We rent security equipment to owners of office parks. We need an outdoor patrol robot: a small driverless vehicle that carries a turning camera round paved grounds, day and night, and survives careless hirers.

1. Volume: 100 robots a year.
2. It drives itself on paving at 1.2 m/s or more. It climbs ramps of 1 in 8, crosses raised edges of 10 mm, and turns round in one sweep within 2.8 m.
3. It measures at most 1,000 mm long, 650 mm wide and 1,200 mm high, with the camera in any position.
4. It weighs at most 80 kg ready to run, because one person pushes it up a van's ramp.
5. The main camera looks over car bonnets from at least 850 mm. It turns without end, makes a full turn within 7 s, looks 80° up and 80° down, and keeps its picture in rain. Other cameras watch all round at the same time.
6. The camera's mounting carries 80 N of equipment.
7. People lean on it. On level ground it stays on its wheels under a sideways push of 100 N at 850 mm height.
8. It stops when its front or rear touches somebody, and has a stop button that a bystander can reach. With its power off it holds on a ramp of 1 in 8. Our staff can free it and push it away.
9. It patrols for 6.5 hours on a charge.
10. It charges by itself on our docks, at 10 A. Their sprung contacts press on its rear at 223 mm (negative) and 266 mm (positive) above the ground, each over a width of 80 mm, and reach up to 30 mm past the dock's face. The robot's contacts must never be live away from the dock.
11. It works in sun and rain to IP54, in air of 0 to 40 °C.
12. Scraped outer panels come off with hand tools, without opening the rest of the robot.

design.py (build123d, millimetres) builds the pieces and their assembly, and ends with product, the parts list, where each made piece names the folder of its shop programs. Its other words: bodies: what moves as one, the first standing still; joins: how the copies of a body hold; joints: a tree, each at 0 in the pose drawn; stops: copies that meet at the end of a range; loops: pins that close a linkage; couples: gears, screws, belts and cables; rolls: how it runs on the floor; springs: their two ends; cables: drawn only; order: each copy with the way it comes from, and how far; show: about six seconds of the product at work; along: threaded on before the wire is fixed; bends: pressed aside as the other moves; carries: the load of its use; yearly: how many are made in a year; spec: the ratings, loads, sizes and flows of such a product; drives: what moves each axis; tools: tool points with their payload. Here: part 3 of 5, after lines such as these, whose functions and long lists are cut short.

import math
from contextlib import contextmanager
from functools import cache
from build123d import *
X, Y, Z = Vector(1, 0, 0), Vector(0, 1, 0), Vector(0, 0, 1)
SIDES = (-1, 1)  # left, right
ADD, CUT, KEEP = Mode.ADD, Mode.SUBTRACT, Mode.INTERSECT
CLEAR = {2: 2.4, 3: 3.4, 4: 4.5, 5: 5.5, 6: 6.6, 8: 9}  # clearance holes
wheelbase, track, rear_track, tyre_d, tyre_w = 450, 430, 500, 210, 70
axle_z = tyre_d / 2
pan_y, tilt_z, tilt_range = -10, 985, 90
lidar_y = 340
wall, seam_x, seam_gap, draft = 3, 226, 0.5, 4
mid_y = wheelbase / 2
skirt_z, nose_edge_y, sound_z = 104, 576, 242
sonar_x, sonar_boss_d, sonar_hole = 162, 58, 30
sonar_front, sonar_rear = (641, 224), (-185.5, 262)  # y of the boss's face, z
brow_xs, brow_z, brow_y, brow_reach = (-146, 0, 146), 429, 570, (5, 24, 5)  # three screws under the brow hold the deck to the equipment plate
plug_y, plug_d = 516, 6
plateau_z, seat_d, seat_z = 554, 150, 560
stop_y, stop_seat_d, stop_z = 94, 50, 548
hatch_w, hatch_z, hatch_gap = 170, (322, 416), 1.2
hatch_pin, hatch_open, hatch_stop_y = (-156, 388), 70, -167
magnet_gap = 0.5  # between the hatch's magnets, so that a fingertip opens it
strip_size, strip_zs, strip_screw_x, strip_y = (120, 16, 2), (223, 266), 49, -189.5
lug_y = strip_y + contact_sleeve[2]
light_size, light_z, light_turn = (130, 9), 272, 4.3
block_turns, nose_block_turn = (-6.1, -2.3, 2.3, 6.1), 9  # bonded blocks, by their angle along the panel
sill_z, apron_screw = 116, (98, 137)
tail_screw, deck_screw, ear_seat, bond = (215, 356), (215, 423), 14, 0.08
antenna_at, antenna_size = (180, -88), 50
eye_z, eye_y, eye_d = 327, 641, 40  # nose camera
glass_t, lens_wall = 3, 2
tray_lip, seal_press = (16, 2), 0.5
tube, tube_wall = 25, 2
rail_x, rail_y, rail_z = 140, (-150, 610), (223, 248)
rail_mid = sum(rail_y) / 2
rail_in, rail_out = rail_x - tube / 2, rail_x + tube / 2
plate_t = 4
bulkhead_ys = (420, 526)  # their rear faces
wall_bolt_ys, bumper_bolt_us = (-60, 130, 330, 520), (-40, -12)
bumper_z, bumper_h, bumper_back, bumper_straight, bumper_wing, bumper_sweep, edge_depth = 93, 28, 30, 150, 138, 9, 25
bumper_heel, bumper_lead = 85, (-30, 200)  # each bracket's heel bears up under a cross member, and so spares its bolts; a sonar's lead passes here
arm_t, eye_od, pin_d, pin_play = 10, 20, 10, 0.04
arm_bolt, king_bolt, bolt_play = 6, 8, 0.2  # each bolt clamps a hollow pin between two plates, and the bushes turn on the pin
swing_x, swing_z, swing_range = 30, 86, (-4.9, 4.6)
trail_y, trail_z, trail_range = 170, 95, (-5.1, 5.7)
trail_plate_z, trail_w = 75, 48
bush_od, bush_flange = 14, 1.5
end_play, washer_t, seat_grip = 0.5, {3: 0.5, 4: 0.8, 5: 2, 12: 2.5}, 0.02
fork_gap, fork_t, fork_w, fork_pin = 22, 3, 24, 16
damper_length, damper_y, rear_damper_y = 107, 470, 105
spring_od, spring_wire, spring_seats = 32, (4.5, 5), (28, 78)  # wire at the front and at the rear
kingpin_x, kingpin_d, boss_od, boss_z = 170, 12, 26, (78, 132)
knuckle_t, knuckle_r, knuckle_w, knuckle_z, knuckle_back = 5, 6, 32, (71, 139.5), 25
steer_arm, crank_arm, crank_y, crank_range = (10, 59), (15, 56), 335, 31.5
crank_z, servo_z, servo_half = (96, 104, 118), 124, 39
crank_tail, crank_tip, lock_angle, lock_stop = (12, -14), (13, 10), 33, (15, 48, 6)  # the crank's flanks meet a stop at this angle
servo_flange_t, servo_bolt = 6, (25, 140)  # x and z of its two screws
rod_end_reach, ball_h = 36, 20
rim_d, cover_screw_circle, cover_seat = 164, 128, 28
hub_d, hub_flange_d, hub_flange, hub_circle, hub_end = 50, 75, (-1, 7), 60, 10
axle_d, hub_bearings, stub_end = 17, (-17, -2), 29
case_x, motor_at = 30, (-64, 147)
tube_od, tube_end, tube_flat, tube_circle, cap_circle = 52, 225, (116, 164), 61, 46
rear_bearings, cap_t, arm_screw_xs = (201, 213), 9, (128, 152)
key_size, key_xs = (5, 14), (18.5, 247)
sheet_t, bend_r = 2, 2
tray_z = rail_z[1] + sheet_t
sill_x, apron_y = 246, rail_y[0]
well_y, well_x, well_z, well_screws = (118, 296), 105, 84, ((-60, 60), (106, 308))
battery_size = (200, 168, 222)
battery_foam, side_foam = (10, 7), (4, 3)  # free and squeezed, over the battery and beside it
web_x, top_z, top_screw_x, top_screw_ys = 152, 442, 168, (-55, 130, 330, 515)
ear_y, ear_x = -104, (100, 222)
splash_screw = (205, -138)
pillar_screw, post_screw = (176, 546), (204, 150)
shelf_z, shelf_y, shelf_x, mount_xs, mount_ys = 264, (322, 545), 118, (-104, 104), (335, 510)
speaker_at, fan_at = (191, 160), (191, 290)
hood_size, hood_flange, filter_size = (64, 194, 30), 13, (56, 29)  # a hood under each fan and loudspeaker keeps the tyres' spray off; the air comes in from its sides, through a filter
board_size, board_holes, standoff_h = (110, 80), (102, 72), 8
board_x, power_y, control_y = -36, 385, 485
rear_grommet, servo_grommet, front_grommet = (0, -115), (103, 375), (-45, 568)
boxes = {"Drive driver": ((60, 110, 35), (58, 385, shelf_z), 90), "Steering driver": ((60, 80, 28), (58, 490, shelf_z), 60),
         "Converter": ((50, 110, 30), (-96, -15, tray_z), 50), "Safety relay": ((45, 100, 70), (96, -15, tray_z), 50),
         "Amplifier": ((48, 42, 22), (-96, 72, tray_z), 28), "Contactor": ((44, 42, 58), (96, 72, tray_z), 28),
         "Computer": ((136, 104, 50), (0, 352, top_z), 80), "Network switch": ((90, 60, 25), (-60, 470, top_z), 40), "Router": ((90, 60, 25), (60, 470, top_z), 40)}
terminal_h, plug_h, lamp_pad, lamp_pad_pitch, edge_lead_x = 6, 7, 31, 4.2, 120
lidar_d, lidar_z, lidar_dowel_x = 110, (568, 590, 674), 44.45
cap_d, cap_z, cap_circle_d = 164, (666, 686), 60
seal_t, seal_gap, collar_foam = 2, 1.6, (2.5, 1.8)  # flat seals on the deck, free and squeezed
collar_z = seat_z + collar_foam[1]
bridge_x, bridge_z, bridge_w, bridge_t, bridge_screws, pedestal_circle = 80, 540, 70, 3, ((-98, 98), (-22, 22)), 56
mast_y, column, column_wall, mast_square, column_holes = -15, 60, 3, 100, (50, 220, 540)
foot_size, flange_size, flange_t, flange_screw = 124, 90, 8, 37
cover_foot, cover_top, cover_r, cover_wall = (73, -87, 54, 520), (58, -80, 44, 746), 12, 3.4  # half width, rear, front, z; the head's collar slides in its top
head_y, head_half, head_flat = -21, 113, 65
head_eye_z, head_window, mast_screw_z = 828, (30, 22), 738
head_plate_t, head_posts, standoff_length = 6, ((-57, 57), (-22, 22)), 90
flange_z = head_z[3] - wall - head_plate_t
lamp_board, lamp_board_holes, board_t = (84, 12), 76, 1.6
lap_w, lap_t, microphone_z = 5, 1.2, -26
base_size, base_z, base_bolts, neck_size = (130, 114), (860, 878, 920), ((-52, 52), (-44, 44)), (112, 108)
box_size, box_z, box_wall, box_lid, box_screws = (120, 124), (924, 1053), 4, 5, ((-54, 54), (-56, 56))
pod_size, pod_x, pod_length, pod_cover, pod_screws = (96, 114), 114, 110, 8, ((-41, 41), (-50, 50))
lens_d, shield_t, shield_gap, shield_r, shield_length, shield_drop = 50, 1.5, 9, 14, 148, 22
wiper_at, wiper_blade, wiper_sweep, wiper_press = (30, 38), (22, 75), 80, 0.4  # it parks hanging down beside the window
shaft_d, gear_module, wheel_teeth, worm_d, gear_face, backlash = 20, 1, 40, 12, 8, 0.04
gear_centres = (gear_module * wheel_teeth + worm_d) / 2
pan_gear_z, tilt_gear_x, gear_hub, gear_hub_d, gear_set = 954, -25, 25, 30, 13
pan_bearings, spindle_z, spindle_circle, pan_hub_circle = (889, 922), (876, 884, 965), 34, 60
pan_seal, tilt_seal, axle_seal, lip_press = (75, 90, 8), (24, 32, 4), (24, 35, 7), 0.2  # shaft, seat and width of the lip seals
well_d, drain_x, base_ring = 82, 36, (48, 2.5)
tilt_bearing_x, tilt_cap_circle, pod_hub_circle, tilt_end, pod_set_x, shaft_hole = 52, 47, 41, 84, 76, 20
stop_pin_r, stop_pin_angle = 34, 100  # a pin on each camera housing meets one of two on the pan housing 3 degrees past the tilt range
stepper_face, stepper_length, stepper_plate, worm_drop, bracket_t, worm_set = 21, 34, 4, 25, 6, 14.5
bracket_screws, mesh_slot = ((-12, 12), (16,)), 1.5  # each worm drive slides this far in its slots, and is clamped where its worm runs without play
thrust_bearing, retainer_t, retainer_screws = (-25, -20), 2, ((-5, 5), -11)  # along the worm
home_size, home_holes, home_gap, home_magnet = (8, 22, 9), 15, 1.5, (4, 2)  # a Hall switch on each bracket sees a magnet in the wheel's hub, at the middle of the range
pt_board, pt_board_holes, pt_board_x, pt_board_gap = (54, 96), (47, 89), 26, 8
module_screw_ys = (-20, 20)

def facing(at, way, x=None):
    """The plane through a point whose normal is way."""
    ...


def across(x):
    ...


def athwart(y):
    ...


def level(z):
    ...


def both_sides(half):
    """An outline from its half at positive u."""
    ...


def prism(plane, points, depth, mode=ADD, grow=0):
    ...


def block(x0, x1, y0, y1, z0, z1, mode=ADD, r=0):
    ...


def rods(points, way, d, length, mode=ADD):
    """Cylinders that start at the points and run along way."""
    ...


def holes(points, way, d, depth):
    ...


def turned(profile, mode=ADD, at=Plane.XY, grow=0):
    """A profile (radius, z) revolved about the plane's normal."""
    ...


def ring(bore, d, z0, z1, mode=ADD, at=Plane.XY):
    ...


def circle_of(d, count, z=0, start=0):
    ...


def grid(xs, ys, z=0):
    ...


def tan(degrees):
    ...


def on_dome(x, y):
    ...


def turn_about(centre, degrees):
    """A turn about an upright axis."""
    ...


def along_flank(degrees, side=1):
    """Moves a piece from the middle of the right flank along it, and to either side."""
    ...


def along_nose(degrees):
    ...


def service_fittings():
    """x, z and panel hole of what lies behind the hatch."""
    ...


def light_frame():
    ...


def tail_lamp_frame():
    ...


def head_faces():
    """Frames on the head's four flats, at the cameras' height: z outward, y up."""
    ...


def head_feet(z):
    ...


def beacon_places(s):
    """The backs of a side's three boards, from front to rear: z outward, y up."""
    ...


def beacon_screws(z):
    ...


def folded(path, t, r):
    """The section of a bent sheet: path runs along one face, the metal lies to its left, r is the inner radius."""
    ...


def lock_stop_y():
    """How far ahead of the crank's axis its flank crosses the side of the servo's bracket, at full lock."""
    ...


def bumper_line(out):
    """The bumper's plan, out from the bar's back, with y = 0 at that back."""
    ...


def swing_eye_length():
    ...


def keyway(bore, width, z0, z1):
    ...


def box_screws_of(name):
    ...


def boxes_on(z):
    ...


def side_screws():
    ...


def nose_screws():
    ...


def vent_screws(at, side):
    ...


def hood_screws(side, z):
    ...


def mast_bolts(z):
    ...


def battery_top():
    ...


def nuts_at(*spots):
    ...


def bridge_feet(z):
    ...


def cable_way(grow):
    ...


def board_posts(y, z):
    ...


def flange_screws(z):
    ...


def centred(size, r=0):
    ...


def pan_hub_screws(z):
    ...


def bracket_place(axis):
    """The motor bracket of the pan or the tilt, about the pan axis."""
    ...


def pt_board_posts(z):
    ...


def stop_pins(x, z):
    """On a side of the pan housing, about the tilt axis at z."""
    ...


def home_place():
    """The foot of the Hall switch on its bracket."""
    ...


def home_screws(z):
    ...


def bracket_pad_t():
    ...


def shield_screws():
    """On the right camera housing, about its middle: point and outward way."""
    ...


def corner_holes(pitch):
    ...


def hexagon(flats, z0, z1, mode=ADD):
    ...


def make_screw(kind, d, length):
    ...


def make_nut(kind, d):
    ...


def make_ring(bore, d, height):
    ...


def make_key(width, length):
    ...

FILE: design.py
def make_side_gear():
    with BuildPart() as p:
        ring(axle_d + 0.02, 28, 6, 26.5)
        keyway(axle_d, key_size[0], 6, 26.5)
    return p.part


def make_drive_motor():
    with BuildPart() as p:
        turned([(0, 0), (40, 0), (40, 8), *[q for z in range(14, 84, 10) for q in ((37, z - 4), (37, z), (40, z), (40, z + 4))], (37, 80), (37, 86), (40, 86), (40, 92), (0, 92)])
    return p.part


def make_brake():
    with BuildPart() as p:
        turned([(0, 0), (34, 0), (34, 8), (31, 8), (31, 12), (34, 12), (34, 28, 2), (0, 28)])
        block(-4, 4, 30, 48, 14, 18)  # hand release
    return p.part


def make_servo_case():
    with BuildPart() as p:
        turned([(7.6, -2.5), (16, -2.5), (16, 0), (26, 0), (26, 64), (28.5, 64), (28.5, 118, 3), (0, 118), (0, 12), (7.6, 12)])
        holes(circle_of(42, 4, start=45), Z, 4, 9)
    return p.part


def make_servo_shaft():
    low, hub = crank_z[0] + 0.5 - servo_z, crank_z[2] - servo_z
    with BuildPart() as p:
        turned([(0, low), (5.99, low), (5.99, hub), (7.5, hub), (7.5, 11.5), (0, 11.5)])
        add(Plane((3.6, 0, (low + hub) / 2), x_dir=Z, z_dir=X) * make_key(4, 14), mode=CUT)
        holes([(0, 0, low)], Z, 4, 11)
    return p.part


def make_steering_encoder():
    with BuildPart() as p:
        ring(28, 52, 0, 8)
        holes(circle_of(42, 4, start=45), Z, CLEAR[4], 8)
    return p.part


def make_rod_end():
    with BuildPart() as p:
        rods([(0, 0, -4.5)], Z, 24, 9)
        rods([(11, 0, 0)], X, 12.5, rod_end_reach - 11)
        Sphere(8.05, mode=CUT)
        holes([(rod_end_reach, 0, 0)], -X, 8, 18)
    return p.part


def make_rod_end_ball():
    with BuildPart() as p:
        Sphere(8)
        rods([(0, 0, -ball_h / 2)], Z, 11, ball_h)
        holes([(0, 0, -ball_h / 2)], Z, 8.1, ball_h)
    return p.part


def damper_eye(z):
    rods([(0, -6, z)], Y, 18, 12)
    rods([(0, 0.25 - fork_gap / 2, z)], Y, 13, fork_gap - 0.5)
    holes([(0, -fork_gap / 2, z)], Y, 8.1, fork_gap)


def make_damper_rod(stroke):
    """From its eye up: spring seat, the bump stop's steel cup, rod and piston."""
    seat, bump = spring_seats[0], 44 - stroke[0]  # the rubber in the cup, which cushions the last 1.5, is not drawn
    with BuildPart() as p:
        turned([(0, 6), (5, 6), (5, seat - 4), (17, seat - 4), (17, seat), (11, seat), (11, seat + 2), (8, seat + 2), (8, bump), (4, bump), (4, 58), (7, 58), (7, 63), (0, 63)])
        damper_eye(0)
    return p.part


def make_damper_tube(stroke):
    seat, droop = spring_seats[1], 58 - stroke[1]
    with BuildPart() as p:
        turned([(4.05, 44), (10, 44), (10, seat - 2), (11, seat - 2), (11, seat), (17, seat), (17, seat + 4), (9, seat + 4), (9, 92), (5, 92), (5, damper_length - 6), (0, damper_length - 6), (0, 74), (7.05, 74), (7.05, droop), (4.05, droop)])
        damper_eye(damper_length)
    return p.part


def make_damper_spring(wire):
    return make_ring(spring_od - 2 * wire, spring_od, spring_seats[1] - spring_seats[0])


def make_safety_edge():
    with BuildPart() as p:
        prism(level(0), folded(bumper_line(plate_t), edge_depth, 6 + plate_t), bumper_h)
        outer = [f for f in p.faces() if f.normal_at().Y > 0.9]
        fillet([e for f in outer for e in f.edges() if abs(e.tangent_at(0).Z) < 0.1], 7)
    return p.part


def make_battery():
    with BuildPart() as p:
        prism(level(0), centred(battery_size[:2], 8), battery_size[2])
        rods(grid((-25, 25), [55], battery_size[2]), Z, 18, 10)  # terminals under their caps
        block(-10, 10, -62, -48, battery_size[2], battery_size[2] + 8)  # plug of its protection board
        prism(athwart(12), folded([(x, battery_size[2] + z) for x, z in ((-42, 0), (-34, 16), (34, 16), (42, 0))], 2, 6), 24)  # carrying strap
        block(-44, -36, -12, 12, battery_size[2] - 1, battery_size[2] + 2)
        block(36, 44, -12, 12, battery_size[2] - 1, battery_size[2] + 2)
    return p.part

def terminal_y(name):
    """A box's keyed terminal strip lies across its top, at the end toward the robot's middle, but the computer's at its front end."""
    return (boxes[name][0][1] / 2 - 9) * (1 if name == "Computer" else math.copysign(1, mid_y - boxes[name][1][1]))


def make_box(name):
    (w, length, h), _, pitch = boxes[name]
    with BuildPart() as p:
        prism(level(0), centred((w, length), 3), h)
        if name in ("Drive driver", "Steering driver", "Converter", "Computer"):  # cooling fins
            with Locations((0, 0, h)):
                with GridLocations(9, 0, int(w / 9) - 1, 1):
                    Box(5, length, 12, mode=CUT)
        block(3 - w / 2, w / 2 - 3, terminal_y(name) - 6, terminal_y(name) + 6, h - 6, h + terminal_h)
        holes(grid([0], (-pitch / 2, pitch / 2)), Z, 4, 8)
    return p.part


def make_vent_unit(fan):
    """A 60 fan or loudspeaker that faces the tray."""
    with BuildPart() as p:
        prism(level(0), centred((60, 60), 4), 20 if fan else 8)
        if fan:
            ring(24, 56, 0, 18, CUT)
            holes(circle_of(40, 4, 18), Z, 15, 2)
        else:
            turned([(0, 8), (27, 8), (18, 20), (18, 32), (0, 32)])
            turned([(0, 0), (26, 0), (8, 12), (0, 10)], CUT)
        holes(corner_holes((50, 50)), Z, 4, 8)
    return p.part


def make_rubber_mount():
    with BuildPart() as p:
        rods([(0, 0, 0)], Z, 15, 12)
        holes([(0, 0, 0), (0, 0, 7)], Z, 4, 5)
    return p.part


def make_grommet(hole, t):
    r = hole / 2
    with BuildPart() as p:
        turned([(r - 2.5, -2), (r - 0.2, -2), (r + 0.8, 0), (r, 0), (r, t), (r + 2, t), (r + 2, t + 2), (r - 2.5, t + 2)])
    return p.part


def make_edge_trim():
    with BuildPart() as p:
        prism(level(top_z - sheet_t - 1.5), cable_way(0), sheet_t + 3)
        prism(level(top_z - sheet_t - 1.5), cable_way(0.8), 1.5)
        prism(level(top_z), cable_way(3), 1.5)
        prism(level(top_z - sheet_t - 1.5), cable_way(-1.5), sheet_t + 3, CUT)
    return p.part


def make_gland():  # its rubber insert, with a hole for each cable, is not drawn
    with BuildPart() as p:
        turned([(0, -9), (11, -9), (11, 0), (12.5, 0), (12.5, 14, 3), (0, 14)])
        holes([(0, 0, -9)], Z, 17.5, 23)
    return p.part


def make_fitting(d, behind, flange_d, flange, face_d=0, knob=None):
    """A round panel fitting with a thread behind its flange; the panel's face is z = 0."""
    with BuildPart() as p:
        rods([(0, 0, -behind)], Z, d, behind)
        turned([(0, 0), (flange_d / 2, 0), (flange_d / 2, flange, 1.5), (0, flange)])
        if face_d:
            holes([(0, 0, flange)], -Z, face_d, 2)
        if knob:
            block(-knob[0] / 2, knob[0] / 2, -4, 4, flange, flange + knob[1], r=3)
    return p.part


def make_dome(d, rim, height):
    with BuildPart() as p:
        turned([(0, 0), (d / 2, 0), (d / 2, rim + height, height), (0, rim + height)])
    return p.part


def make_plug():
    with BuildPart() as p:
        turned([(0, -5), (plug_d / 2, -5), (plug_d / 2, 0), (5.5, 0), (5.5, 1.5, 1.2), (0, 1.5)])
    return p.part


def make_lidar_base():
    h = lidar_z[1] - lidar_z[0]
    with BuildPart() as p:
        turned([(0, 0), (lidar_d / 2, 0), (lidar_d / 2, h), (10.05, h), (10.05, 12), (0, 12)])
        holes([(0, 0, 0)], Z, 6.35, 9)
        holes(grid((-lidar_dowel_x, lidar_dowel_x), [0]), Z, 4.05, 6)
    return p.part


def make_lidar_hood():
    h, r = lidar_z[2] - lidar_z[1], lidar_d / 2
    with BuildPart() as p:
        turned([(r - 3, 0), (r, 0), (r, h), (0, h), (0, h - 8), (r - 3, h - 8)])
        holes(circle_of(cap_circle_d, 3, h, 90), -Z, 3, 6)
    return p.part


def make_lidar_rotor():
    """Lens frame with its emitter and receiver boards."""
    with BuildPart() as p:
        turned([(0, -9.9), (10, -9.9), (10, 2), (47, 2), (47, 8), (0, 8)])
        block(-36, 36, -8, 26, 8, 66, r=4)
        rods(grid((-18, 18), [26], 38), Y, 28, 8)
        for x in (-28, -14, 14, 28):
            block(x - 1, x + 1, -36, -8, 8, 62)
    return p.part


def make_head_camera():
    """Looks along z from the head's face; its foot is on top."""
    with BuildPart() as p:
        block(-15, 15, -15, 15, -33, -15, r=2)
        rods([(0, 0, -15)], Z, 14, 10.5)
        block(-25, 25, 15, 17, -33, -15)
        holes([(s * 21, 15, -24) for s in SIDES], Y, 3.2, 2)
    return p.part


def make_stepper():
    with BuildPart() as p:
        prism(level(-stepper_length), both_sides([(17, -21.1), (21.1, -17), (21.1, 17), (17, 21.1)]), stepper_length)
        rods([(0, 0, 0)], Z, 22, 2)
        holes([(0, 0, 2 - stepper_length)], Z, 5.1, stepper_length)
        holes([(0, 0, 6 - stepper_length)], Z, 22.4, stepper_length - 12)
        holes(corner_holes((31, 31)), -Z, 3, 4.5)
    return p.part


def make_stepper_rotor():
    with BuildPart() as p:
        rods([(0, 0, 2.5 - stepper_length)], Z, 4.99, stepper_length + 17.5)
        rods([(0, 0, 6.2 - stepper_length)], Z, 22, stepper_length - 12.4)
        block(2, 3, -3, 3, 4, 20, CUT)
    return p.part


def make_slip_ring():
    with BuildPart() as p:
        turned([(0, -19), (6.2, -19), (6.2, 0), (9, 0), (9, 2), (3.05, 2), (3.05, -2), (4.6, -2), (4.6, -17), (0, -17)])
    return p.part


def make_slip_ring_rotor():
    with BuildPart() as p:
        turned([(0, -16.9), (4.5, -16.9), (4.5, -2.1), (3, -2.1), (3, 3), (0, 3)])
    return p.part


def make_optics(zoom):
    """The zoom block or the fill lamp, about the middle of its housing."""
    floor = box_wall - pod_size[1] / 2
    with BuildPart() as p:
        prism(athwart(38), centred((48, 56), 4), 84 if zoom else 66)
        rods([(0, 38, 0)], Y, 44, 15)
        block(-12, 12, -28, 28, floor, -28)
        holes(grid([0], module_screw_ys, floor), Z, 4, 9)
    return p.part


def make_wiper_drive():
    with BuildPart() as p:
        block(-8, 8, -8, 8, -30, 0, r=2)
        rods([(0, 0, 0)], Z, 7.9, pod_cover + 1)
        holes([(0, 0, -10)], Z, 4.1, 20)
        holes([(0, 0, -10)], Z, 6.2, 4)
    return p.part


def make_wiper_shaft():
    with BuildPart() as p:
        turned([(0, -9.9), (3, -9.9), (3, -6.1), (2, -6.1), (2, pod_cover + 5), (0, pod_cover + 5)])
    return p.part


def make_wiper_arm():
    """Along x; the strip under its outer part holds the blade."""
    with BuildPart() as p:
        ring(3.97, 7.8, pod_cover + 1.2, pod_cover + 5.2)
        block(3, wiper_blade[1] - 4, -1.5, 1.5, pod_cover + 4, pod_cover + 5.2)
        block(wiper_blade[0], wiper_blade[1], -1.5, 1.5, pod_cover + 3, pod_cover + 4)
    return p.part


def make_wiper_blade():
    """Its edge stands wiper_press into the glass."""
    with BuildPart() as p:
        prism(across(wiper_blade[0]), both_sides([(0.3, pod_cover - wiper_press), (0.4, pod_cover + 1.2), (1.3, pod_cover + 2), (1.3, pod_cover + 3)]), wiper_blade[1] - wiper_blade[0])
    return p.part


def make_lidar_screw():
    with BuildPart() as p:
        turned([(0, -12.7), (3.175, -12.7), (3.175, 0), (4.75, 0), (4.75, 6.35), (0, 6.35)])
        hexagon(4.76, 3, 6.35, CUT)
    return p.part


# ---------------------------------------------------------------- where each copy stands, in the order of assembly

places, bodies, joins, fasteners, order = {}, {"frame": []}, [], {}, []
benches = [order]
HERE = Location()
HAND = {-1: "left", 1: "right"}


def at(point, way=Z, x=None):
    return facing(point, way, x).location


def copy(name, place, body="frame"):
    places.setdefault(name, []).append(place)
    bodies.setdefault(body, []).append(f"{name}-{len(places[name])}")
    return bodies[body][-1]


def step(copies, way=None, travel=60, **more):
    benches[-1].append({"put": list(copies), **({"from": tuple(Vector(way).normalized()), "travel": travel} if way is not None else {}), **more})


def put(name, place=HERE, way=None, travel=60, body="frame", on=(), how=None, **more):
    """One copy in a step of its own, joined to the copies named in on."""
    new = copy(name, place, body)
    step([new], way, travel, **more)
    joins.extend([new, other, how] for other in ([on] if isinstance(on, str) else on))
    return new


def several(name, spots, way, travel=40, body="frame", on=None, how=None):
    new = [copy(name, spot, body) for spot in spots]
    step(new, way, travel)
    joins.extend([c, on, how] for c in new if on)
    return new


def unit(parts, way=None, travel=60, **more):
    """The parts of one bought unit: (name, place, body)."""
    new = [copy(*part) for part in parts]
    step(new, way, travel, **more)
    return new


@contextmanager
def aside(name, way=None, travel=100, **more):
    """A group that is built on the bench, and then put in as one."""
    benches.append([])
    yield
    steps = benches.pop()
    benches[-1].append({"group": name, "steps": steps})
    step(["@" + name], way, travel, **more)


SCREW_NAMES = {"ISO4762": "Cap screw M", "ISO7380": "Button screw M", "ISO10642": "Countersunk screw M", "ISO4026": "Set screw M", "TAPPING": "Tapping screw "}


def screws(kind, d, length, points, way, body="frame", path=None):
    """Screws whose heads lie toward way."""
    name = f"{SCREW_NAMES[kind]}{d}x{length}"
    fasteners[name] = (kind, d, length)
    if path:
        return put(name, at(points[0], way), body=body, path=path)
    return several(name, [at(p, way) for p in points], way, length + 6, body)


def nuts(d, points, way, body="frame", kind="ISO10511"):
    name = f"{'Lock' if kind == 'ISO10511' else 'Thin'} nut M{d}"
    fasteners[name] = (kind, d)
    return several(name, [at(p, way) for p in points], way, 2 * d, body)


def washer_and_nut(d, point, way, body="frame"):
    put(f"Washer M{d}", at(point, way), way, 2 * d + 5, body)
    nuts(d, [Vector(point) + way * washer_t[d]], way, body)


def clinch(d, points, way, sheet):
    several(f"Clinch nut M{d}", [at(p, way) for p in points], way, 8, on=sheet, how="press")


def on_plane(place, points):
    return [(place * Pos(p)).position for p in points]


def axis_of(place):
    return Plane(place).z_dir


def bearing(size, place, way, outer_body, inner_body, housing):
    outer, inner = unit([(f"Bearing {size} outer ring", place, outer_body), (f"Bearing {size} inner ring", place, inner_body)], way, 30)
    joins.append([outer, housing, "press"])
    return inner


def bushes(name, middle, way, length, body, eye):
    for s in SIDES:
        put(name, at(Vector(middle) + way * s * length / 2, way * s), way * s, 20, body, eye, "press")


def shifted(points, by):
    return [Vector(p) + by for p in points]


def damper_eyes(front, s):
    """Lower and upper eye, and the way of their bolts."""
    top = rail_z[0] - fork_pin
    low = (swing_z + arm_t / 2 if front else trail_plate_z + arm_t) + fork_pin
    lean = math.sqrt(damper_length ** 2 - (top - low) ** 2)
    if front:
        return Vector(s * (rail_x - lean), damper_y, low), Vector(s * rail_x, damper_y, top), Y
    return Vector(s * rail_x, rear_damper_y, low), Vector(s * rail_x, rear_damper_y - lean, top), X * s


def fork_at(eye, up, bolt):
    return at(eye - up * fork_pin, up, bolt.cross(up))


def wheel_at(s, y):
    return at((s * (track if y else rear_track) / 2, y, axle_z), X * s, Z)


def build_frame():
    z = sum(rail_z) / 2
    rails = {-1: put("Rail", Pos(-rail_x, rail_mid, z))}
    members = [put(name, Pos(0, y, z), X, 40, on=rails[-1], how="weld") for name, y in (("Mast member", mast_y - mast_square / 2), ("Mast member", mast_y + mast_square / 2),
               ("Cross member", bulkhead_ys[0] - tube / 2), ("Cross member", bulkhead_ys[1] + plate_t + tube / 2))]
    rails[1] = put("Rail", Pos(rail_x, rail_mid, z), X, 40, on=members, how="weld")
    for s in SIDES:
        several("Rail sleeve", [Pos(s * rail_x, y, z) for y in wall_bolt_ys], Z, on=rails[s], how="weld")
        several("Rail sleeve", [at((s * rail_x, end + t * u, z), X) for end, t in zip(rail_y, SIDES) for u in bumper_bolt_us], X * s, on=rails[s], how="weld")
        several("Mast sleeve", [Pos(t * mast_square / 2, mast_y + s * mast_square / 2, z) for t in SIDES], Z, on=members[max(s, 0)], how="weld")
    for y, member in zip(bulkhead_ys, members[2:]):
        put("Bulkhead", at((0, y + plate_t, swing_z), -Y, X), -Z, 60, on=member, how="weld")
    for s in SIDES:
        for front in (True, False):
            _, top, bolt = damper_eyes(front, s)
            put("Damper fork", fork_at(top, -Z, bolt), -Z, 30, on=rails[s], how="weld")
        for x in (rail_in - plate_t / 2, rail_out + plate_t / 2):
            put("Hanger", at((s * x - plate_t / 2, trail_y, trail_z), X, Y), -Z, 60, on=rails[s], how="weld")


def fit_damper(front, s, arm):
    low, top, bolt = damper_eyes(front, s)
    name = f"{'front' if front else 'rear'} {HAND[s]} damper"
    way = (top - low).normalized()
    place = at(low, way, bolt.cross(way))
    kind = "Damper" if front else "Rear damper"
    unit([(f"{kind} tube", place, name), (f"{kind} rod", place, name + " rod"), (f"{kind} spring", place * Pos(0, 0, spring_seats[0]), name)], -X * s if front else -Y, 36 if front else 40)
    half, head = fork_gap / 2 + fork_t, -bolt if front else bolt
    for eye, body in ((top, "frame"), (low, arm)):
        screws("ISO4762", 8, 40, [eye + head * half], head, body)
        nuts(8, [eye - head * half], -head, body)


def fit_hub_nut(place, body):
    washer_and_nut(12, (place * Pos(0, 0, hub_end)).position, axis_of(place), body)


def build_front_corner(s):
    arm, knuckle, wheel, out = f"{HAND[s]} swing arm", f"{HAND[s]} knuckle", f"front {HAND[s]} wheel", X * s
    kingpin, hub_place = Vector(s * kingpin_x, wheelbase, 0), wheel_at(s, wheelbase)
    pivot = Vector(s * swing_x, (sum(bulkhead_ys) + plate_t) / 2, swing_z)
    with aside(arm, -Z, 170):
        plate = put("Swing arm", at(kingpin + Z * swing_z, Z * s, out), body=arm)
        eye = put("Swing eye", at(pivot, Y), -out, 20, arm, plate, "weld")
        boss = put("Kingpin boss", Pos(kingpin + Z * sum(boss_z) / 2), out, 20, arm, plate, "weld")
        put("Damper fork", fork_at(damper_eyes(True, s)[0], Z, Y), Z, 20, arm, plate, "weld")
        bushes("Arm bush", pivot, Y, swing_eye_length(), arm, eye)
        bushes("Kingpin bush", kingpin + Z * sum(boss_z) / 2, Z, boss_z[1] - boss_z[0], arm, boss)
        put("Swing pin", at(pivot, Y), Y, 110)
        put("Kingpin", Pos(kingpin + Z * sum(knuckle_z) / 2), Z, 65, knuckle)
    screws("ISO4762", arm_bolt, 120, [(pivot.X, bulkhead_ys[1] + plate_t, swing_z)], Y)
    nuts(arm_bolt, [(pivot.X, bulkhead_ys[0], swing_z)], -Y)
    fit_damper(True, s, arm)
    with aside(knuckle, out, 60):
        yoke = put(f"Knuckle {HAND[s]}", Pos(kingpin + Z * axle_z), body=knuckle)
        put("Stub axle", hub_place * Pos(0, 0, -knuckle_back), -out, 60, knuckle, yoke, "press")
    screws("ISO4762", king_bolt, 80, [kingpin + Z * knuckle_z[0]], -Z, knuckle)
    nuts(king_bolt, [kingpin + Z * knuckle_z[1]], Z, knuckle)
    put("Bearing spacer", hub_place * Pos(0, 0, hub_bearings[0] - 1.5), out, 55, knuckle)
    with aside(f"front {HAND[s]} hub", out, 55):
        hub = put("Front hub", hub_place, body=wheel)
        bearing(6203, hub_place * Pos(0, 0, hub_bearings[0]), -out, wheel, knuckle, hub)
        put("Bearing spacer", hub_place * Pos(0, 0, hub_bearings[1] - 1.5), out, 25, knuckle)
        bearing(6203, hub_place * Pos(0, 0, hub_bearings[1]), out, wheel, knuckle, hub)
    fit_hub_nut(hub_place, knuckle)


def tie_balls(s):
    return Vector(s * crank_arm[0], crank_y + crank_arm[1], swing_z), Vector(s * (kingpin_x - steer_arm[0]), wheelbase - steer_arm[1], swing_z)


def build_steering():
    """Servo, encoder and crank go in, and come out, as one unit from below."""
    axis = Vector(0, crank_y, 0)
    with aside("steering unit", path=[(0, -1, 0), (-85, 0, 0), (0, 0, -190)]):
        bracket = put("Servo bracket", Pos(axis + Z * servo_z))
        put("Servo flange", at((0, bulkhead_ys[0], servo_bolt[1]), -Y, X), Y, 20, on=bracket, how="weld")
        for s in SIDES:
            put("Lock stop", at((s * (servo_half + lock_stop[2] / 2) - lock_stop[2] / 2, crank_y + lock_stop_y(), crank_z[0]), X, Y), X * s, 20, on=bracket, how="weld")
        unit([("Steering servo", Pos(axis + Z * servo_z), "frame"), ("Servo shaft", Pos(axis + Z * servo_z), "crank")], Z, 60)
        put("Steering encoder", Pos(axis + Z * (servo_z - 11)), -Z, 30)
        screws("ISO4762", 4, 16, shifted(circle_of(42, 4, servo_z - 11, 45), axis), -Z)
        put("Key 4x14", at(axis + Vector(3.6, 0, (crank_z[0] + 0.5 + crank_z[2]) / 2), X, Z), X, 4, "crank")
        with aside("crank", -Z, 40):
            crank = put("Crank", Pos(axis + Z * crank_z[0]), body="crank")
            put("Encoder magnet", Pos(axis + Z * (crank_z[2] - 4.5)), Z, 10, "crank", crank, "glue")
        put("Crank washer", Pos(axis + Z * (crank_z[0] - 1.5)), -Z, 10, "crank")
        screws("ISO4762", 4, 10, [axis + Z * (crank_z[0] - 1.5)], -Z, "crank")
    for s in SIDES:
        screws("ISO4762", 6, 10, [(s * servo_bolt[0], bulkhead_ys[0] + plate_t, servo_bolt[1])], Y, path=[(0, 20, 0), (-s * servo_bolt[0], 0, 0), (0, 0, -140)])
    for s in SIDES:
        inner, outer = tie_balls(s)
        body, knuckle = f"{HAND[s]} tie rod", f"{HAND[s]} knuckle"
        with aside(body, path=[(0, -32, 0), (0, 0, -100)]):
            put("Tie rod", at((inner + outer) / 2, X, Z), body=body)
            for ball, way, carrier in ((inner, X * s, "crank"), (outer, X * -s, knuckle)):
                nuts(8, [ball + way * (rod_end_reach + 4)], -way, body, "ISO4035")
                unit([("Rod end", at(ball, Z, way), body), ("Rod end ball", Pos(ball), carrier)], -way, 20)
        put("Lock nut M8", Pos(inner.X, inner.Y, crank_z[1]), X * s, 40, "crank")
        screws("ISO7380", 8, 40, [inner - Z * ball_h / 2], -Z, "crank")
        screws("ISO7380", 8, 35, [outer - Z * (ball_h / 2 + knuckle_t)], -Z, knuckle)
        nuts(8, [outer + Z * ball_h / 2], Z, knuckle)


def build_rear_axle():
    swing, centre, motor = "rear swing", Vector(0, 0, axle_z), Vector(case_x, *motor_at)
    with aside("rear axle", -Z, 170):
        unit([("Gear case", Pos(centre), swing), ("Drive motor", at(motor, X), swing), ("Parking brake", at(motor + X * 92, X, Z), swing), ("Motor encoder", at(motor + X * 120, X), swing),
              *[("Side gear", at(centre, X * s, Z), f"rear {HAND[s]} wheel") for s in SIDES]])
        for s in SIDES:
            wheel, out = f"rear {HAND[s]} wheel", X * s
            tube_place, shaft_place = at(centre, out, Y * s), at(centre, out, Z)
            key_at = lambda x: at(centre + out * x + Z * (axle_d / 2 - 3), Z, X)
            with aside(f"{HAND[s]} half axle", out, 40):
                housing = put("Axle tube", tube_place, body=swing)
                put("Half shaft", shaft_place, out, 235, wheel)
                for x in rear_bearings:
                    outer, _ = unit([("Bearing 6203 outer ring", shaft_place * Pos(0, 0, x), swing), ("Bearing 6203 inner ring", shaft_place * Pos(0, 0, x), wheel)], out, 90)
                    joins.append([outer, housing, "press"])
                cap = put("Seal cap", tube_place * Pos(0, 0, tube_end), out, 60, swing)
                screws("ISO4762", 3, 16, on_plane(tube_place, circle_of(cap_circle, 4, tube_end + cap_t, 45)), out, swing)
                put("Lip seal", tube_place * Pos(0, 0, tube_end + cap_t - 7), out, 60, swing, cap, "press")
                several("Key 5x14", [key_at(x) for x in key_xs], Z, 8, wheel)
            screws("ISO4762", 4, 16, on_plane(tube_place, circle_of(tube_circle, 6, case_x + 8)), out, swing)
            put("Rear hub", wheel_at(s, 0), out, 60, wheel)
            fit_hub_nut(wheel_at(s, 0), wheel)
            pivot = Vector(s * rail_x, trail_y, trail_z)
            with aside(f"{HAND[s]} trailing arm", -Z, 40):
                plate = put("Trailing arm", Pos(s * rail_x, 0, trail_plate_z), body=swing)
                eye = put("Trailing eye", at(pivot, X), Z, 20, swing, plate, "weld")
                put("Damper fork", fork_at(damper_eyes(False, s)[0], Z, out), Z, 20, swing, plate, "weld")
                bushes("Arm bush", pivot, X, tube - 2 * bush_flange - end_play, swing, eye)
                put("Trailing pin", at(pivot, X), out, 30)
            screws("ISO4762", 6, 20, [(s * x, 0, trail_plate_z) for x in arm_screw_xs], -Z, swing)
    for s in SIDES:
        screws("ISO4762", arm_bolt, 45, [(s * (rail_out + plate_t), trail_y, trail_z)], X * s)
        nuts(arm_bolt, [(s * (rail_in - plate_t), trail_y, trail_z)], X * -s)
        fit_damper(False, s, swing)


def build_bumpers():
    for end, way in zip(rail_y, (-Y, Y)):
        place = at(Y * end + way * bumper_back + Z * bumper_z, Z, way.cross(Z))
        with aside(f"{'front' if way.Y > 0 else 'rear'} bumper", way, 90):
            bar = put("Bumper bar", place)
            web = put("Bumper web", place, -way, 20, on=bar, how="weld")  # stitched 20 in 60, on both sides in turn, not welded all along
            for s in SIDES:
                bracket = put("Bumper bracket", at((s * (rail_in - plate_t / 2) - way.Y * plate_t / 2, end, 0), way.cross(Z), way), Z, 30, on=[bar, web], how="weld")
                if way.Y > 0:
                    put("Cable bush", at((s * (rail_in - plate_t), end + bumper_lead[0], bumper_lead[1]), X * -s), X * -s, 15, on=bracket, how="glue")
            put("Safety edge", place, way, 20, on=bar, how="glue")
        for s in SIDES:
            points = [Vector(s * rail_out, end, sum(rail_z) / 2) + way * u for u in bumper_bolt_us]
            screws("ISO4762", 6, 40, points, X * s)
            nuts(6, shifted(points, X * -s * (tube + plate_t)), X * -s)


def fit_boxes(z):
    for name in boxes_on(z):
        put(name, Pos(boxes[name][1]), Z, 30)
        screws("ISO7380", 4, 8, shifted(box_screws_of(name), -Z * sheet_t), -Z)


def build_tray():
    under = -Z * sheet_t
    with aside("tray", Z, 160):
        tray = put("Tray")
        clinch(5, shifted(grid(*well_screws, tray_z), under), -Z, tray)
        clinch(4, [(s * apron_screw[0], apron_y + sheet_t, apron_screw[1]) for s in SIDES], Y, tray)
        for s in SIDES:
            clinch(4, [(s * (sill_x - sheet_t), mid_y, sill_z)], X * -s, tray)
            clinch(4, hood_screws(s, tray_z), Z, tray)
            for name, spot in (("Loudspeaker", speaker_at), ("Fan", fan_at)):
                put(name, Pos(s * spot[0], spot[1], tray_z), Z, 30)
                screws("ISO7380", 4, 8, shifted(vent_screws(spot, s), under), -Z)
            with aside(f"{HAND[s]} air hood", -Z, 40):
                hood = put("Air hood", Pos(s * fan_at[0], mid_y, rail_z[1]))
                put("Air filter", Pos(s * fan_at[0], fan_at[1], rail_z[1] - hood_size[2] + sheet_t), Z, 40, on=hood, how="glue")
            screws("ISO7380", 4, 8, hood_screws(s, rail_z[1] - sheet_t), -Z)
        for spot in (rear_grommet, servo_grommet, front_grommet):
            fit_fitting([("Cable gland", 0)], (*spot, rail_z[1]), -Z, "Ring nut M22", sheet_t)
        feet = grid((-splash_screw[0], splash_screw[0]), [splash_screw[1]], tray_z)
        clinch(4, shifted(feet, under), -Z, tray)
        several("Tray seal", [Pos(0, 0, 2 * rail_z[1] - tray_lip[1]) * Rot(0, 180, 0), HERE], -Z, 20, on=tray, how="glue")
        put("Nose seal", HERE, -Z, 20, on=tray, how="glue")
        splash = put("Splash plate", Pos(0, 0, tray_z), Z, 20)
        put("Cable bush", Pos(-strip_screw_x, -157, tray_z + sheet_t), Z, 15, on=splash, how="glue")
        screws("ISO7380", 4, 8, shifted(feet, Z * sheet_t), Z)
        fit_boxes(tray_z)
        several("Rubber mount", [Pos(p) for p in grid(mount_xs, mount_ys, tray_z)], Z)
        screws("ISO7380", 4, 6, grid(mount_xs, mount_ys, rail_z[1]), -Z)
    for s in SIDES:
        with aside(f"{HAND[s]} wall", Z, 60):
            sheet = put("Skeleton wall", at((0, rail_mid, 0), Z, X * s))
            clinch(5, grid([s * top_screw_x], top_screw_ys, top_z - 2 * sheet_t), -Z, sheet)
        screws("ISO4762", 6, 40, grid([s * rail_x], wall_bolt_ys, tray_z + sheet_t), Z)
        nuts(6, grid([s * rail_x], wall_bolt_ys, rail_z[0]), -Z)
    with aside("mast", Z, 220):
        foot = put("Mast foot", Pos(0, mast_y, tray_z))
        post = put("Mast column", Pos(0, mast_y, tray_z + flange_t), Z, 20, on=foot, how="weld")
        put("Mast flange", Pos(0, mast_y, flange_z - flange_t), Z, 20, on=post, how="weld")
        several("Column grommet", [at((0, mast_y + column / 2 - column_wall, tray_z + flange_t + z), Y) for z in column_holes], Y, 12, on=post, how="snap")
    screws("ISO4762", 8, 45, mast_bolts(tray_z + flange_t), Z)
    nuts(8, mast_bolts(rail_z[0]), -Z)
    middle = sum(well_y) / 2
    with aside("battery well", Z, 380):
        well = put("Battery well")
        ends = [put("Well end", turn_about((0, middle, 0), 90 + 90 * s), Y * s, 20, on=well, how="weld") for s in SIDES]
        for way, size, side in ((-X, battery_size[0], well), (X, battery_size[0], well), (-Y, battery_size[1], ends[0]), (Y, battery_size[1], ends[1])):
            put("Side foam", at(Vector(0, middle, 180) + way * (size / 2 + side_foam[1]), -way, Z), Z, 140, on=side, how="glue")
        several("Battery pad", [Pos(x, middle, well_z + sheet_t) for x in well_screws[0]], Z, 180, on=well, how="glue")
    put("Battery", Pos(0, middle, well_z + sheet_t + 3), Z, 380)
    for x in well_screws[0]:
        with aside(f"battery strap {'left' if x < 0 else 'right'}", Z, 80):
            strap = put("Battery strap", Pos(x, 0, 0))
            put("Top foam", Pos(x, middle, battery_top() + battery_foam[1] - battery_foam[0]), -Z, 80, on=strap, how="glue")
    screws("ISO7380", 5, 12, grid(*well_screws, tray_z + 2 * sheet_t), Z)
    with aside("electronics", Z, 200):
        shelf = put("Electronics tray")
        put("Grommet", Pos(*servo_grommet, shelf_z - sheet_t), Z, 12, on=shelf, how="snap")
        for name, y in (("Power board", power_y), ("Control board", control_y)):
            several("Standoff M3x8", [Pos(p) for p in board_posts(y, shelf_z - sheet_t)], -Z, 12, on=shelf, how="press")
            top = shelf_z - sheet_t + standoff_h
            put(name, Pos(board_x, y, top), Z, 30)
            screws("ISO7380", 3, 8, board_posts(y, top + board_t), Z)
        fit_boxes(shelf_z)
    screws("ISO7380", 4, 6, grid(mount_xs, mount_ys, shelf_z), Z)


def fit_wheels():
    for s in SIDES:
        for y, end in ((0, "rear"), (wheelbase, "front")):
            place, body, out = wheel_at(s, y), f"{end} {HAND[s]} wheel", X * s
            unit([("Rim", place, body), ("Tyre", place, body)], out, 90)
            screws("ISO4762", 6, 14, on_plane(place, circle_of(hub_circle, 4, hub_flange[1] + 6, 45)), out, body)
            put("Wheel cover", place * Pos(0, 0, cover_seat), out, 20, body)
            screws("ISO7380", 4, 10, on_plane(place, circle_of(cover_screw_circle, 6, cover_seat + 3.5)), out, body)


def light_place(s):
    return along_flank(s * light_turn, s) * light_frame()


def behind_lens(face):
    """Where a lamp board lies behind a lens whose back is the plane x = 0 of face."""
    return face * at((-board_t, 0, 0), X, Y)


def fit_lamp_board(face):
    place = behind_lens(face)
    put("Lamp board", place, -axis_of(place), 12)
    screws("TAPPING", 2.2, 6.5, on_plane(place, grid((-lamp_board_holes / 2, lamp_board_holes / 2), [0])), -axis_of(place))


def fit_fitting(parts, point, way, nut, thickness):
    place = at(point, way)
    unit([(name, place * Pos(0, 0, z), "frame") for name, z in parts], way, 50)
    put(nut, at(Vector(point) - way * thickness, -way), -way, 40)


def fit_sonars(y, z):
    for s in SIDES:
        fit_fitting([("Sonar", 0), ("Sonar face", 1)], (s * sonar_x, y, z), Y * math.copysign(1, y), "Ring nut M30", wall)


def fit_panels():
    """The blocks are screwed on first, so that the chassis is the jig in which each panel is bonded to them."""
    for s in SIDES:
        out, feet, blocks = X * s, [p for p in side_screws() if p.X * s > 0], []
        for turn, foot in zip(block_turns, feet):
            with aside(f"{HAND[s]} block {len(blocks) + 1}", Z, 30):
                blocks.append(put("Side block", along_flank(turn, s)))
                put("Insert M5", at(foot, -Z), -Z, 15, on=blocks[-1], how="press")
        several("Washer M5", [at(p, -Z) for p in shifted(feet, -Z * sheet_t)], -Z, 10)
        screws("ISO7380", 5, 10, shifted(feet, -Z * (sheet_t + washer_t[5])), -Z)
        blocks.append(put("Sill block", along_flank(0, s), out, 30))
        screws("ISO7380", 4, 10, [(s * (sill_x + 5), mid_y, sill_z)], out)
        with aside(f"{HAND[s]} panel", out, 90):
            panel = put(f"Side panel {HAND[s]}")
            put("Light lens", light_place(s), -Plane(light_place(s)).x_dir, 50, on=panel, how="glue")
            fit_lamp_board(light_place(s))
            for name in ("Skirt seal", "Band seal"):
                put(f"{name} {HAND[s]}", HERE, Z, 20, on=panel, how="glue")
        joins.extend([b, panel, "glue"] for b in blocks)
    blocks = []
    for s, foot in zip(SIDES, nose_screws()):
        with aside(f"nose block {len(blocks) + 1}", Z, 30):
            blocks.append(put("Nose block", along_nose(s * nose_block_turn)))
            put("Insert M5", at(foot, -Z), -Z, 15, on=blocks[-1], how="press")
    several("Washer M5", [at(p, -Z) for p in shifted(nose_screws(), -Z * sheet_t)], -Z, 10)
    screws("ISO7380", 5, 10, shifted(nose_screws(), -Z * (sheet_t + washer_t[5])), -Z)
    with aside("nose", Y, 120):
        panel = put("Nose panel", Pos(0, nose_edge_y))
        fit_sonars(*sonar_front)
        put("Window seal", HERE, Z, 20, on=panel, how="glue")
    joins.extend([b, panel, "glue"] for b in blocks)


def fit_top_plate():
    under = -Z * sheet_t
    with aside("top plate", Z, 520):
        plate = put("Top plate")
        clinch(4, shifted(nuts_at(post_screw), under), -Z, plate)
        clinch(4, [(s * x, ear_y + sheet_t, z) for s in SIDES for x, z in (tail_screw, deck_screw)], Y, plate)
    with aside("equipment plate", Z, 120):
        plate = put("Equipment plate")
        clinch(4, shifted(nuts_at(pillar_screw), under), -Z, plate)
        clinch(4, [(x, brow_y - sheet_t, brow_z) for x in brow_xs], -Y, plate)
        clinch(5, bridge_feet(top_z - sheet_t), -Z, plate)
        put("Edge trim", HERE, Z, 12, on=plate, how="snap")
        fit_boxes(top_z)
    screws("ISO7380", 5, 10, grid((-top_screw_x, top_screw_x), top_screw_ys, top_z), Z)
    lidar = Vector(0, lidar_y, 0)
    with aside("lidar", Z, 80):
        pedestal = put("Lidar pedestal", Pos(lidar + Z * bridge_z))
        put("Dowel 4x10", Pos(lidar_dowel_x, lidar_y, lidar_z[0] - 6), Z, 15, on=pedestal, how="press")
        unit([("Lidar base", Pos(lidar + Z * lidar_z[0]), "frame"), ("Lidar hood", Pos(lidar + Z * lidar_z[1]), "frame"), ("Lidar rotor", Pos(lidar + Z * lidar_z[1]), "lidar rotor")], Z, 20)
        put("Lidar screw", at(lidar + Z * (lidar_z[0] - 6), -Z), -Z, 40)
        put("Lidar bridge", HERE, -Z, 30)
        screws("ISO4762", 5, 12, shifted(circle_of(pedestal_circle, 4, bridge_z - bridge_t, 45), lidar), -Z)
    screws("ISO7380", 5, 10, bridge_feet(top_z + bridge_t), Z)


def fit_tail():
    y, z = hatch_pin
    with aside("tail", turn={"at": [0, -166, skirt_z], "axis": [1, 0, 0], "angle": 10}, path=[(0, 0, 20), (0, -120, 0)]):  # its foot goes down behind the bumper, then its top swings in under the brow
        panel = put("Tail panel")
        for s in SIDES:
            for name in ("Tail block", "Apron block"):
                put(f"{name} {HAND[s]}", HERE, Y, 60, on=panel, how="glue")
        fit_sonars(*sonar_rear)
        put("Contact carrier", HERE, Y, 40, on=panel, how="glue")
        for height in strip_zs:
            several("Contact sleeve", [at((s * strip_screw_x, strip_y, height), Y) for s in SIDES], -Y, 20)
            put("Charging strip", at((0, strip_y, height), -Y), -Y, 15)
            points = [(s * strip_screw_x, strip_y - strip_size[2], height) for s in SIDES]
            screws("ISO7380", 4, 22, points, -Y)
            for x, _, _ in points:
                washer_and_nut(4, (x, lug_y, height), Y)
        with aside("service box", Y, 70):
            box = put("Service box")
            put("Magnet", at((0, hatch_stop_y + magnet_gap, hatch_z[0] + 12), Y), -Y, 15, on=box, how="glue")
            for name, (x, height, d) in service_fittings().items():
                fit_fitting([(name, 0)], (x, -124.5, height), -Y, f"Ring nut M{d}", 2.5)
            with aside("hatch", -Y, 30):
                flap = put("Hatch", body="hatch")
                put("Magnet", at((0, hatch_stop_y - 3, hatch_z[0] + 12), Y), Y, 15, "hatch", flap, "glue")
            for s in SIDES:
                put("Dowel 3x16", at((s * 75.5, y, z), X * s), X * s, 30, on=box, how="glue")
        joins.append([box, panel, "glue"])
    screws("ISO7380", 4, 20, [(s * tail_screw[0], ear_y - ear_seat, tail_screw[1]) for s in SIDES], -Y)
    screws("ISO7380", 4, 10, [(s * apron_screw[0], apron_y - 5, apron_screw[1]) for s in SIDES], -Y)

def fit_deck():
    with aside("glazing", Z, 160):
        window = put("Nose window")
        put("Camera pod", HERE, Y, 30, on=window, how="glue")
        fit_fitting([("Nose camera", 0), ("Nose lens", 2)], (0, eye_y, eye_z), Y, "Ring nut M40", 6)
        for s in SIDES:
            pillar = put(f"Pillar {HAND[s]}", HERE, (s * 0.5, -1, 0), 30, on=window, how="glue")
            band = put(f"Side band {HAND[s]}", HERE, X * s, 30, on=pillar, how="glue")
            put(f"Band post {HAND[s]}", HERE, X * -s, 30, on=band, how="glue")
    screws("ISO7380", 4, 10, [(s * x, y, top_z + 5) for s in SIDES for x, y in (pillar_screw, post_screw)], Z)
    with aside("deck", Z, 500):
        deck = put("Deck")
        several("Antenna", [on_dome(s * antenna_at[0], antenna_at[1]).location for s in SIDES], Z, 20, on=deck, how="glue")
        with aside("tail lamp", path=[(0, 20, 0), (0, 20, -20), (0, 0, -160)]):
            put("Tail lens", tail_lamp_frame(), on=deck, how="glue")
            fit_lamp_board(tail_lamp_frame())
        for s in SIDES:
            put(f"Deck block {HAND[s]}", HERE, Y, 30, on=deck, how="glue")
        for name in ("left", "middle", "right"):
            put(f"Brow block {name}", HERE, -Z, 50, on=deck, how="glue")
        put("Tail seal", HERE, -Y, 30, on=deck, how="glue")
        put("Deck plug", on_dome(0, plug_y).location, on_dome(0, plug_y).z_dir, 15, on=deck, how="glue")
        put("Button seal", Pos(0, stop_y, stop_z), Z, 20)
        fit_fitting([("Stop button", 0), ("Stop knob", 4)], (0, stop_y, stop_z + seal_gap), Z, "Ring nut M22", wall + seal_gap)
    screws("ISO7380", 4, 20, [(s * deck_screw[0], ear_y - ear_seat, deck_screw[1]) for s in SIDES], -Y)
    for x, reach in zip(brow_xs, brow_reach):
        screws("ISO7380", 4, 10 if reach < 10 else 30, [(x, brow_y + reach, brow_z)], Y)
    put("Collar seal", Pos(0, lidar_y, seat_z), Z, 130)
    put("Lidar collar", Pos(0, lidar_y, collar_z), Z, 130)
    put("Lidar cap", Pos(0, lidar_y, cap_z[0]), Z, 30)
    screws("ISO10642", 3, 16, shifted(circle_of(cap_circle_d, 3, cap_z[1], 90), Y * lidar_y), Z)


def build_head():
    put("Mast cover", HERE, Z, 340, on="Deck-1", how="glue")  # on a bead of sealant
    feet = [Pos(p) for p in head_feet(flange_z - standoff_length)]
    with aside("lamp bowl", Z, 140):
        bowl = put("Head bottom")
        several("Insert M4", feet, Z, 15, on=bowl, how="press")
        several("Hex standoff", feet, Z, 15)
        for s in SIDES:
            for place in beacon_places(s):
                put("Beacon board", place, Z, 110)
                screws("TAPPING", 2.2, 6.5, on_plane(place, beacon_screws(board_t)), axis_of(place))
            put("Head lens", turn_about((0, head_y, 0), 90 - 90 * s), (s, 0, 0.05), 70, on=bowl, how="glue")
    screws("TAPPING", 2.9, 16, [(0, cover_top[1] - 0.4, mast_screw_z)], -Y)
    put("Head plate", Pos(0, pan_y, flange_z), Z, 20)
    screws("ISO10642", 5, 12, flange_screws(flange_z + head_plate_t), Z)
    screws("ISO10642", 4, 12, head_feet(flange_z + head_plate_t), Z)
    with aside("head top", Z, 100):
        shell = put("Head top")
        for face in head_faces():
            put("Head window", face.offset(-2.4).location, face.z_dir, 10, on=shell, how="glue")
            put("Microphone membrane", face.location * Pos(0, microphone_z, -1.4), face.z_dir, 10, on=shell, how="glue")
            with aside(f"head camera {len(places['Head window'])}", -Z, 90):
                camera = put("Head camera", face.location)
                put("Lens hood", face.offset(-15).location, face.z_dir, 15, on=camera, how="glue")
            screws("TAPPING", 2.9, 9.5, [face.from_local_coords((s * 21, 15, -24)) for s in SIDES], -Z)


def fit_worm_drive(place, carrier, rotor):
    """Stepper, worm, its thrust bearing and the home switch on their bracket."""
    worm_place = place * at((0, 0, 0), X, Z)
    bracket, way, up = put("Motor bracket", place, body=carrier), axis_of(worm_place), axis_of(place)
    put("Worm", worm_place, way, 50, rotor)
    back = place * at((thrust_bearing[0], 0, 0), -X, -Y)
    bearing(685, worm_place * Pos(0, 0, thrust_bearing[0]), -way, carrier, rotor, bracket)
    put("Washer M3", back, -way, 10, rotor)
    screws("ISO4762", 3, 6, on_plane(back, [(0, 0, washer_t[3])]), -way, rotor)
    put("Bearing retainer", back, -way, 10, carrier)
    screws("ISO7380", 3, 8, on_plane(back, grid(retainer_screws[0], [retainer_screws[1]], retainer_t)), -way, carrier)
    motor = worm_place * at((0, 0, stepper_face), -Z, X)
    unit([("Stepper", motor, carrier), ("Stepper rotor", motor, rotor)], way, 35)
    screws("ISO4762", 3, 8, on_plane(motor, shifted(corner_holes((31, 31)), Z * stepper_plate)), -way, carrier)
    screws("ISO4026", 3, 4, on_plane(worm_place, [(6, 0, worm_set)]), up, rotor)
    put("Home switch", place * home_place(), up, 20, carrier)
    screws("ISO7380", 3, 14, on_plane(place, home_screws(home_size[2])), up, carrier)


def fit_worm_wheel(place, body, name, way, travel):
    """place is its bracket's; gives the wheel's own."""
    wheel_place = place * at((0, -gear_centres, 0), Z, Y)
    with aside(name, way, travel):
        wheel = put("Worm wheel", wheel_place, body=body)
        seat = wheel_place * at((0, gear_hub_d / 2 - home_magnet[1] - 0.2, -gear_set), Y)
        put("Home magnet", seat, axis_of(seat), 10, body, wheel, "glue")
    return wheel_place


def fit_wheel_screw(wheel_place, body):
    screws("ISO4026", 4, 5, on_plane(wheel_place, [(shaft_d / 2 - 0.8 + 5, 0, -gear_set)]), Plane(wheel_place).x_dir, body)


def build_pod(s):
    centre, out = Vector(s * pod_x, pan_y, tilt_z), X * s
    place, hub_place = at(centre, Z, out), at(centre - out * pod_size[0] / 2, out, Z * s)
    with aside(f"{HAND[s]} pod", out, 40):
        housing = put("Pod housing", place, body="tilt")
        put("Dowel 4x10", at(centre - out * (pod_size[0] / 2 + 5) + Z * stop_pin_r, out), -out, 15, "tilt", housing, "press")
        put("Pod hub", hub_place, -out, 30, "tilt")
        screws("ISO10642", 3, 6, on_plane(hub_place, circle_of(pod_hub_circle, 4, -2.5, 45)), -out, "tilt")
    screws("ISO4026", 4, 6, [(s * pod_set_x, pan_y + 15.2, tilt_z)], Y, "tilt")
    put("Zoom camera" if s > 0 else "Fill lamp", Pos(centre), Y, 120, "tilt")
    screws("ISO10642", 4, 10, [centre + Vector(0, y, -pod_size[1] / 2) for y in module_screw_ys], -Z, "tilt")
    front, back = at(centre + Y * pod_length / 2, Y, -X), at(centre - Y * pod_length / 2, -Y, X)
    with aside(f"{HAND[s]} pod front", Y, 50):
        lid = put("Camera front" if s > 0 else "Lamp front", front, body="tilt")
        put("Camera glass" if s > 0 else "Lamp glass", front * Pos(0, 0, pod_cover - glass_t), Y, 15, "tilt", lid, "glue")
        if s > 0:
            pivot = front * Pos(-wiper_at[0], wiper_at[1], 0)
            drive, shaft = unit([("Wiper drive", pivot, "tilt"), ("Wiper shaft", pivot, "wiper")], -Y, 20)
            joins.append([drive, lid, "glue"])
            arm, _ = unit([(name, pivot * Rot(0, 0, -90), "wiper") for name in ("Wiper arm", "Wiper blade")], Y, 10)
            joins.append([arm, shaft, "press"])
    put("Pod back", back, -Y, 20, "tilt")
    for lid in (front, back):
        screws("ISO4762", 3, 12, on_plane(lid, grid(*pod_screws, pod_cover - 3.5)), axis_of(lid), "tilt")
    spots = [((place * Pos(p)).position, out if way == X else Z) for p, way in shield_screws()]
    for way in (Z, out):
        several("Spacer 6x9", [at(p, w) for p, w in spots if w == way], way, 15, "tilt")
    put("Sun shield", place, out + Z, 30, "tilt")
    for way in (Z, out):
        screws("ISO7380", 3, 14, [p + w * (shield_gap + shield_t) for p, w in spots if w == way], way, "tilt")


def build_camera():
    axis, floor, lid = Y * pan_y, box_z[0] + box_lid, box_z[1] - box_lid
    shaft_place, pan_place, tilt_place = at(axis + Z * tilt_z, X, Z), *(Pos(axis) * bracket_place(name) for name in ("pan", "tilt"))
    with aside("camera", Z, 60):
        put("Pan floor", Pos(axis + Z * box_z[0]), body="pan")
        with aside("pan hub", -Z, 30):
            hub = put("Pan hub", Pos(axis + Z * pan_bearings[0]), body="pan")
            bearing(6804, Pos(axis + Z * pan_bearings[0]), -Z, "pan", "frame", hub)
            put("Pan spacer", Pos(axis + Z * (sum(pan_bearings) + 7) / 2), Z, 45)
            bearing(6804, Pos(axis + Z * pan_bearings[1]), Z, "pan", "frame", hub)
        screws("ISO10642", 4, 12, shifted(pan_hub_screws(floor), axis), Z, "pan")
        spindle = put("Pan spindle", Pos(axis + Z * spindle_z[0]), -Z, 100)
        wheel_place = fit_worm_wheel(pan_place, "frame", "pan wheel", Z, 50)
        put("Slotted nut", Pos(axis + Z * (pan_gear_z + gear_face / 2)), Z, 15)  # clamps wheel, inner rings and spacer on the spindle
        fit_wheel_screw(wheel_place, "frame")
        spindle_top = Pos(axis + Z * spindle_z[2])
        stator, _ = unit([("Slip ring", spindle_top, "frame"), ("Slip ring rotor", spindle_top, "pan")], Z, 30)
        joins.append([stator, spindle, "glue"])
        with aside("pan drive", X, 70):
            fit_worm_drive(pan_place, "pan", "pan worm")
        screws("ISO7380", 4, 10, on_plane(pan_place, grid(*bracket_screws, -worm_drop - box_lid)), -Z, "pan")
        housing = put("Pan housing", Pos(axis + Z * floor), Z, 60, "pan")
        screws("ISO10642", 4, 12, shifted(grid(*box_screws, box_z[0]), axis), -Z, "pan")
        for s in SIDES:
            out = X * s
            place = at(axis + Vector(s * box_size[0] / 2, 0, tilt_z), out)
            several("Dowel 4x10", [at(axis + p, out) for p in stop_pins(s * (box_size[0] / 2 - 5), tilt_z)], out, 15, "pan", housing, "press")
            cap = put("Tilt cap", place, out, 20, "pan")
            screws("ISO10642", 3, 8, on_plane(place, circle_of(tilt_cap_circle, 4, 3, 45)), out, "pan")
            bearing(6804, at(axis + Vector(s * tilt_bearing_x, 0, tilt_z), out), out, "pan", "tilt", cap)
            put("Tilt seal", at(axis + Vector(s * (tilt_bearing_x + 7), 0, tilt_z), out), out, 15, "pan", cap, "press")
        wheel_place = fit_worm_wheel(tilt_place, "tilt", "tilt wheel", Z, 100)
        shaft = put("Tilt shaft", shaft_place, X, 180, "tilt")
        put("Cable bush", Pos(axis + Vector(shaft_hole, 0, tilt_z + shaft_d / 2)), Z, 15, "tilt", shaft, "glue")
        fit_wheel_screw(wheel_place, "tilt")
        with aside("tilt drive", Z, 90):
            fit_worm_drive(tilt_place, "pan", "tilt worm")
        put("Bracket pad", tilt_place * Pos(0, 0, -worm_drop - bracket_pad_t()), Z, 50, "pan")
        screws("ISO7380", 4, 16, on_plane(tilt_place, grid(*bracket_screws, -box_size[0] / 2 - tilt_gear_x)), -X, "pan")
        with aside("pan lid", Z, 70):
            put("Pan lid", Pos(axis + Z * lid), body="pan")
            several("Spacer 6x8", [Pos(p) for p in shifted(pt_board_posts(lid - pt_board_gap), axis)], -Z, 20, "pan")
            put("Pan-tilt board", at(axis + Vector(pt_board_x, 0, lid - pt_board_gap), -Z, X), -Z, 20, "pan")
            screws("ISO7380", 3, 14, shifted(pt_board_posts(lid - pt_board_gap - board_t), axis), -Z, "pan")
        screws("ISO10642", 4, 12, shifted(grid(*box_screws, box_z[1]), axis), Z, "pan")
        with aside("camera base", -Z, 60):
            base = put("Camera base", Pos(axis + Z * base_z[0]))
            put("Pan seal", Pos(axis + Z * (base_z[2] - pan_seal[2])), Z, 15, on=base, how="press")
        screws("ISO4762", 4, 16, shifted(circle_of(spindle_circle, 4, base_z[0] + 5, 45), axis), -Z)
        put("Base O-ring", Pos(axis + Z * (base_z[0] + 0.26 * base_ring[1])), -Z, 10)
        for s in SIDES:
            build_pod(s)
    for x, y, z in grid(*base_bolts, base_z[1]):
        screws("ISO4762", 6, 30, [axis + Vector(x, y, z)], Z, path=[(0, 0, 32), (0, math.copysign(50, y), 0)])


def assemble():
    # Screws in tapped metal are set with threadlocker, and the camera's lids and their screws in flange sealant; neither is drawn
    build_frame()
    for s in SIDES:
        build_front_corner(s)
    build_rear_axle()
    build_bumpers()
    build_tray()
    build_steering()
    fit_panels()
    fit_wheels()
    fit_top_plate()
    fit_deck()
    fit_tail()
    build_head()
    build_camera()


def placed(name, part):
    return [place * part for place in places[name]]


def fastener(name):
    return placed(name, (make_screw if len(fasteners[name]) == 3 else make_nut)(*fasteners[name]))


# ---------------------------------------------------------------- harness

def cable(d, colour, *route):
    """A cable along a route of corners, bent at a little over three diameters; a body's name holds for the points after it."""
    body, corners = "frame", []
    for item in route:
        if isinstance(item, str):
            body = item
        elif not corners or (Vector(item) - corners[-1][1]).length > 0.01:
            corners.append((body, Vector(item)))
    runs = [b - a for (_, a), (_, b) in zip(corners, corners[1:])]
    through = [(*corners[0], runs[0])]
    for k, ((body, corner), u, v) in enumerate(zip(corners[1:], runs, runs[1:])):
        room = min(u.length * (0.48 if k else 0.95), v.length * (0.48 if k < len(runs) - 2 else 0.95))
        back = min(3.6 * d * tan(u.get_angle(v) / 2), room)
        through += [(body, corner - u.normalized() * back, u), (body, corner + v.normalized() * back, v)] if back > 0.2 else [(body, corner, u)]
    through.append((*corners[-1], runs[-1]))
    return {"d": d, "finish": f"{colour} rubber", "through": [[body, tuple(point), tuple(way.normalized())] for body, point, way in through]}


def lamp_wires(place, z, behind, *route):
    """A red and a black wire that run side by side, and part to the two pads of a lamp board."""
    return [cable(1.4, colour, *shifted(route, Vector(1, 1, 1) * 0.6 * s), *on_plane(place, [(lamp_pad, s * lamp_pad_pitch / 2, h) for h in (z + behind, z)]))
            for s, colour in zip(SIDES, ("red", "black"))]


def terminal(name, x=0, y=0):
    (_, _, h), foot, _ = boxes[name]
    return Vector(foot) + Vector(x, terminal_y(name) + y, h + terminal_h)
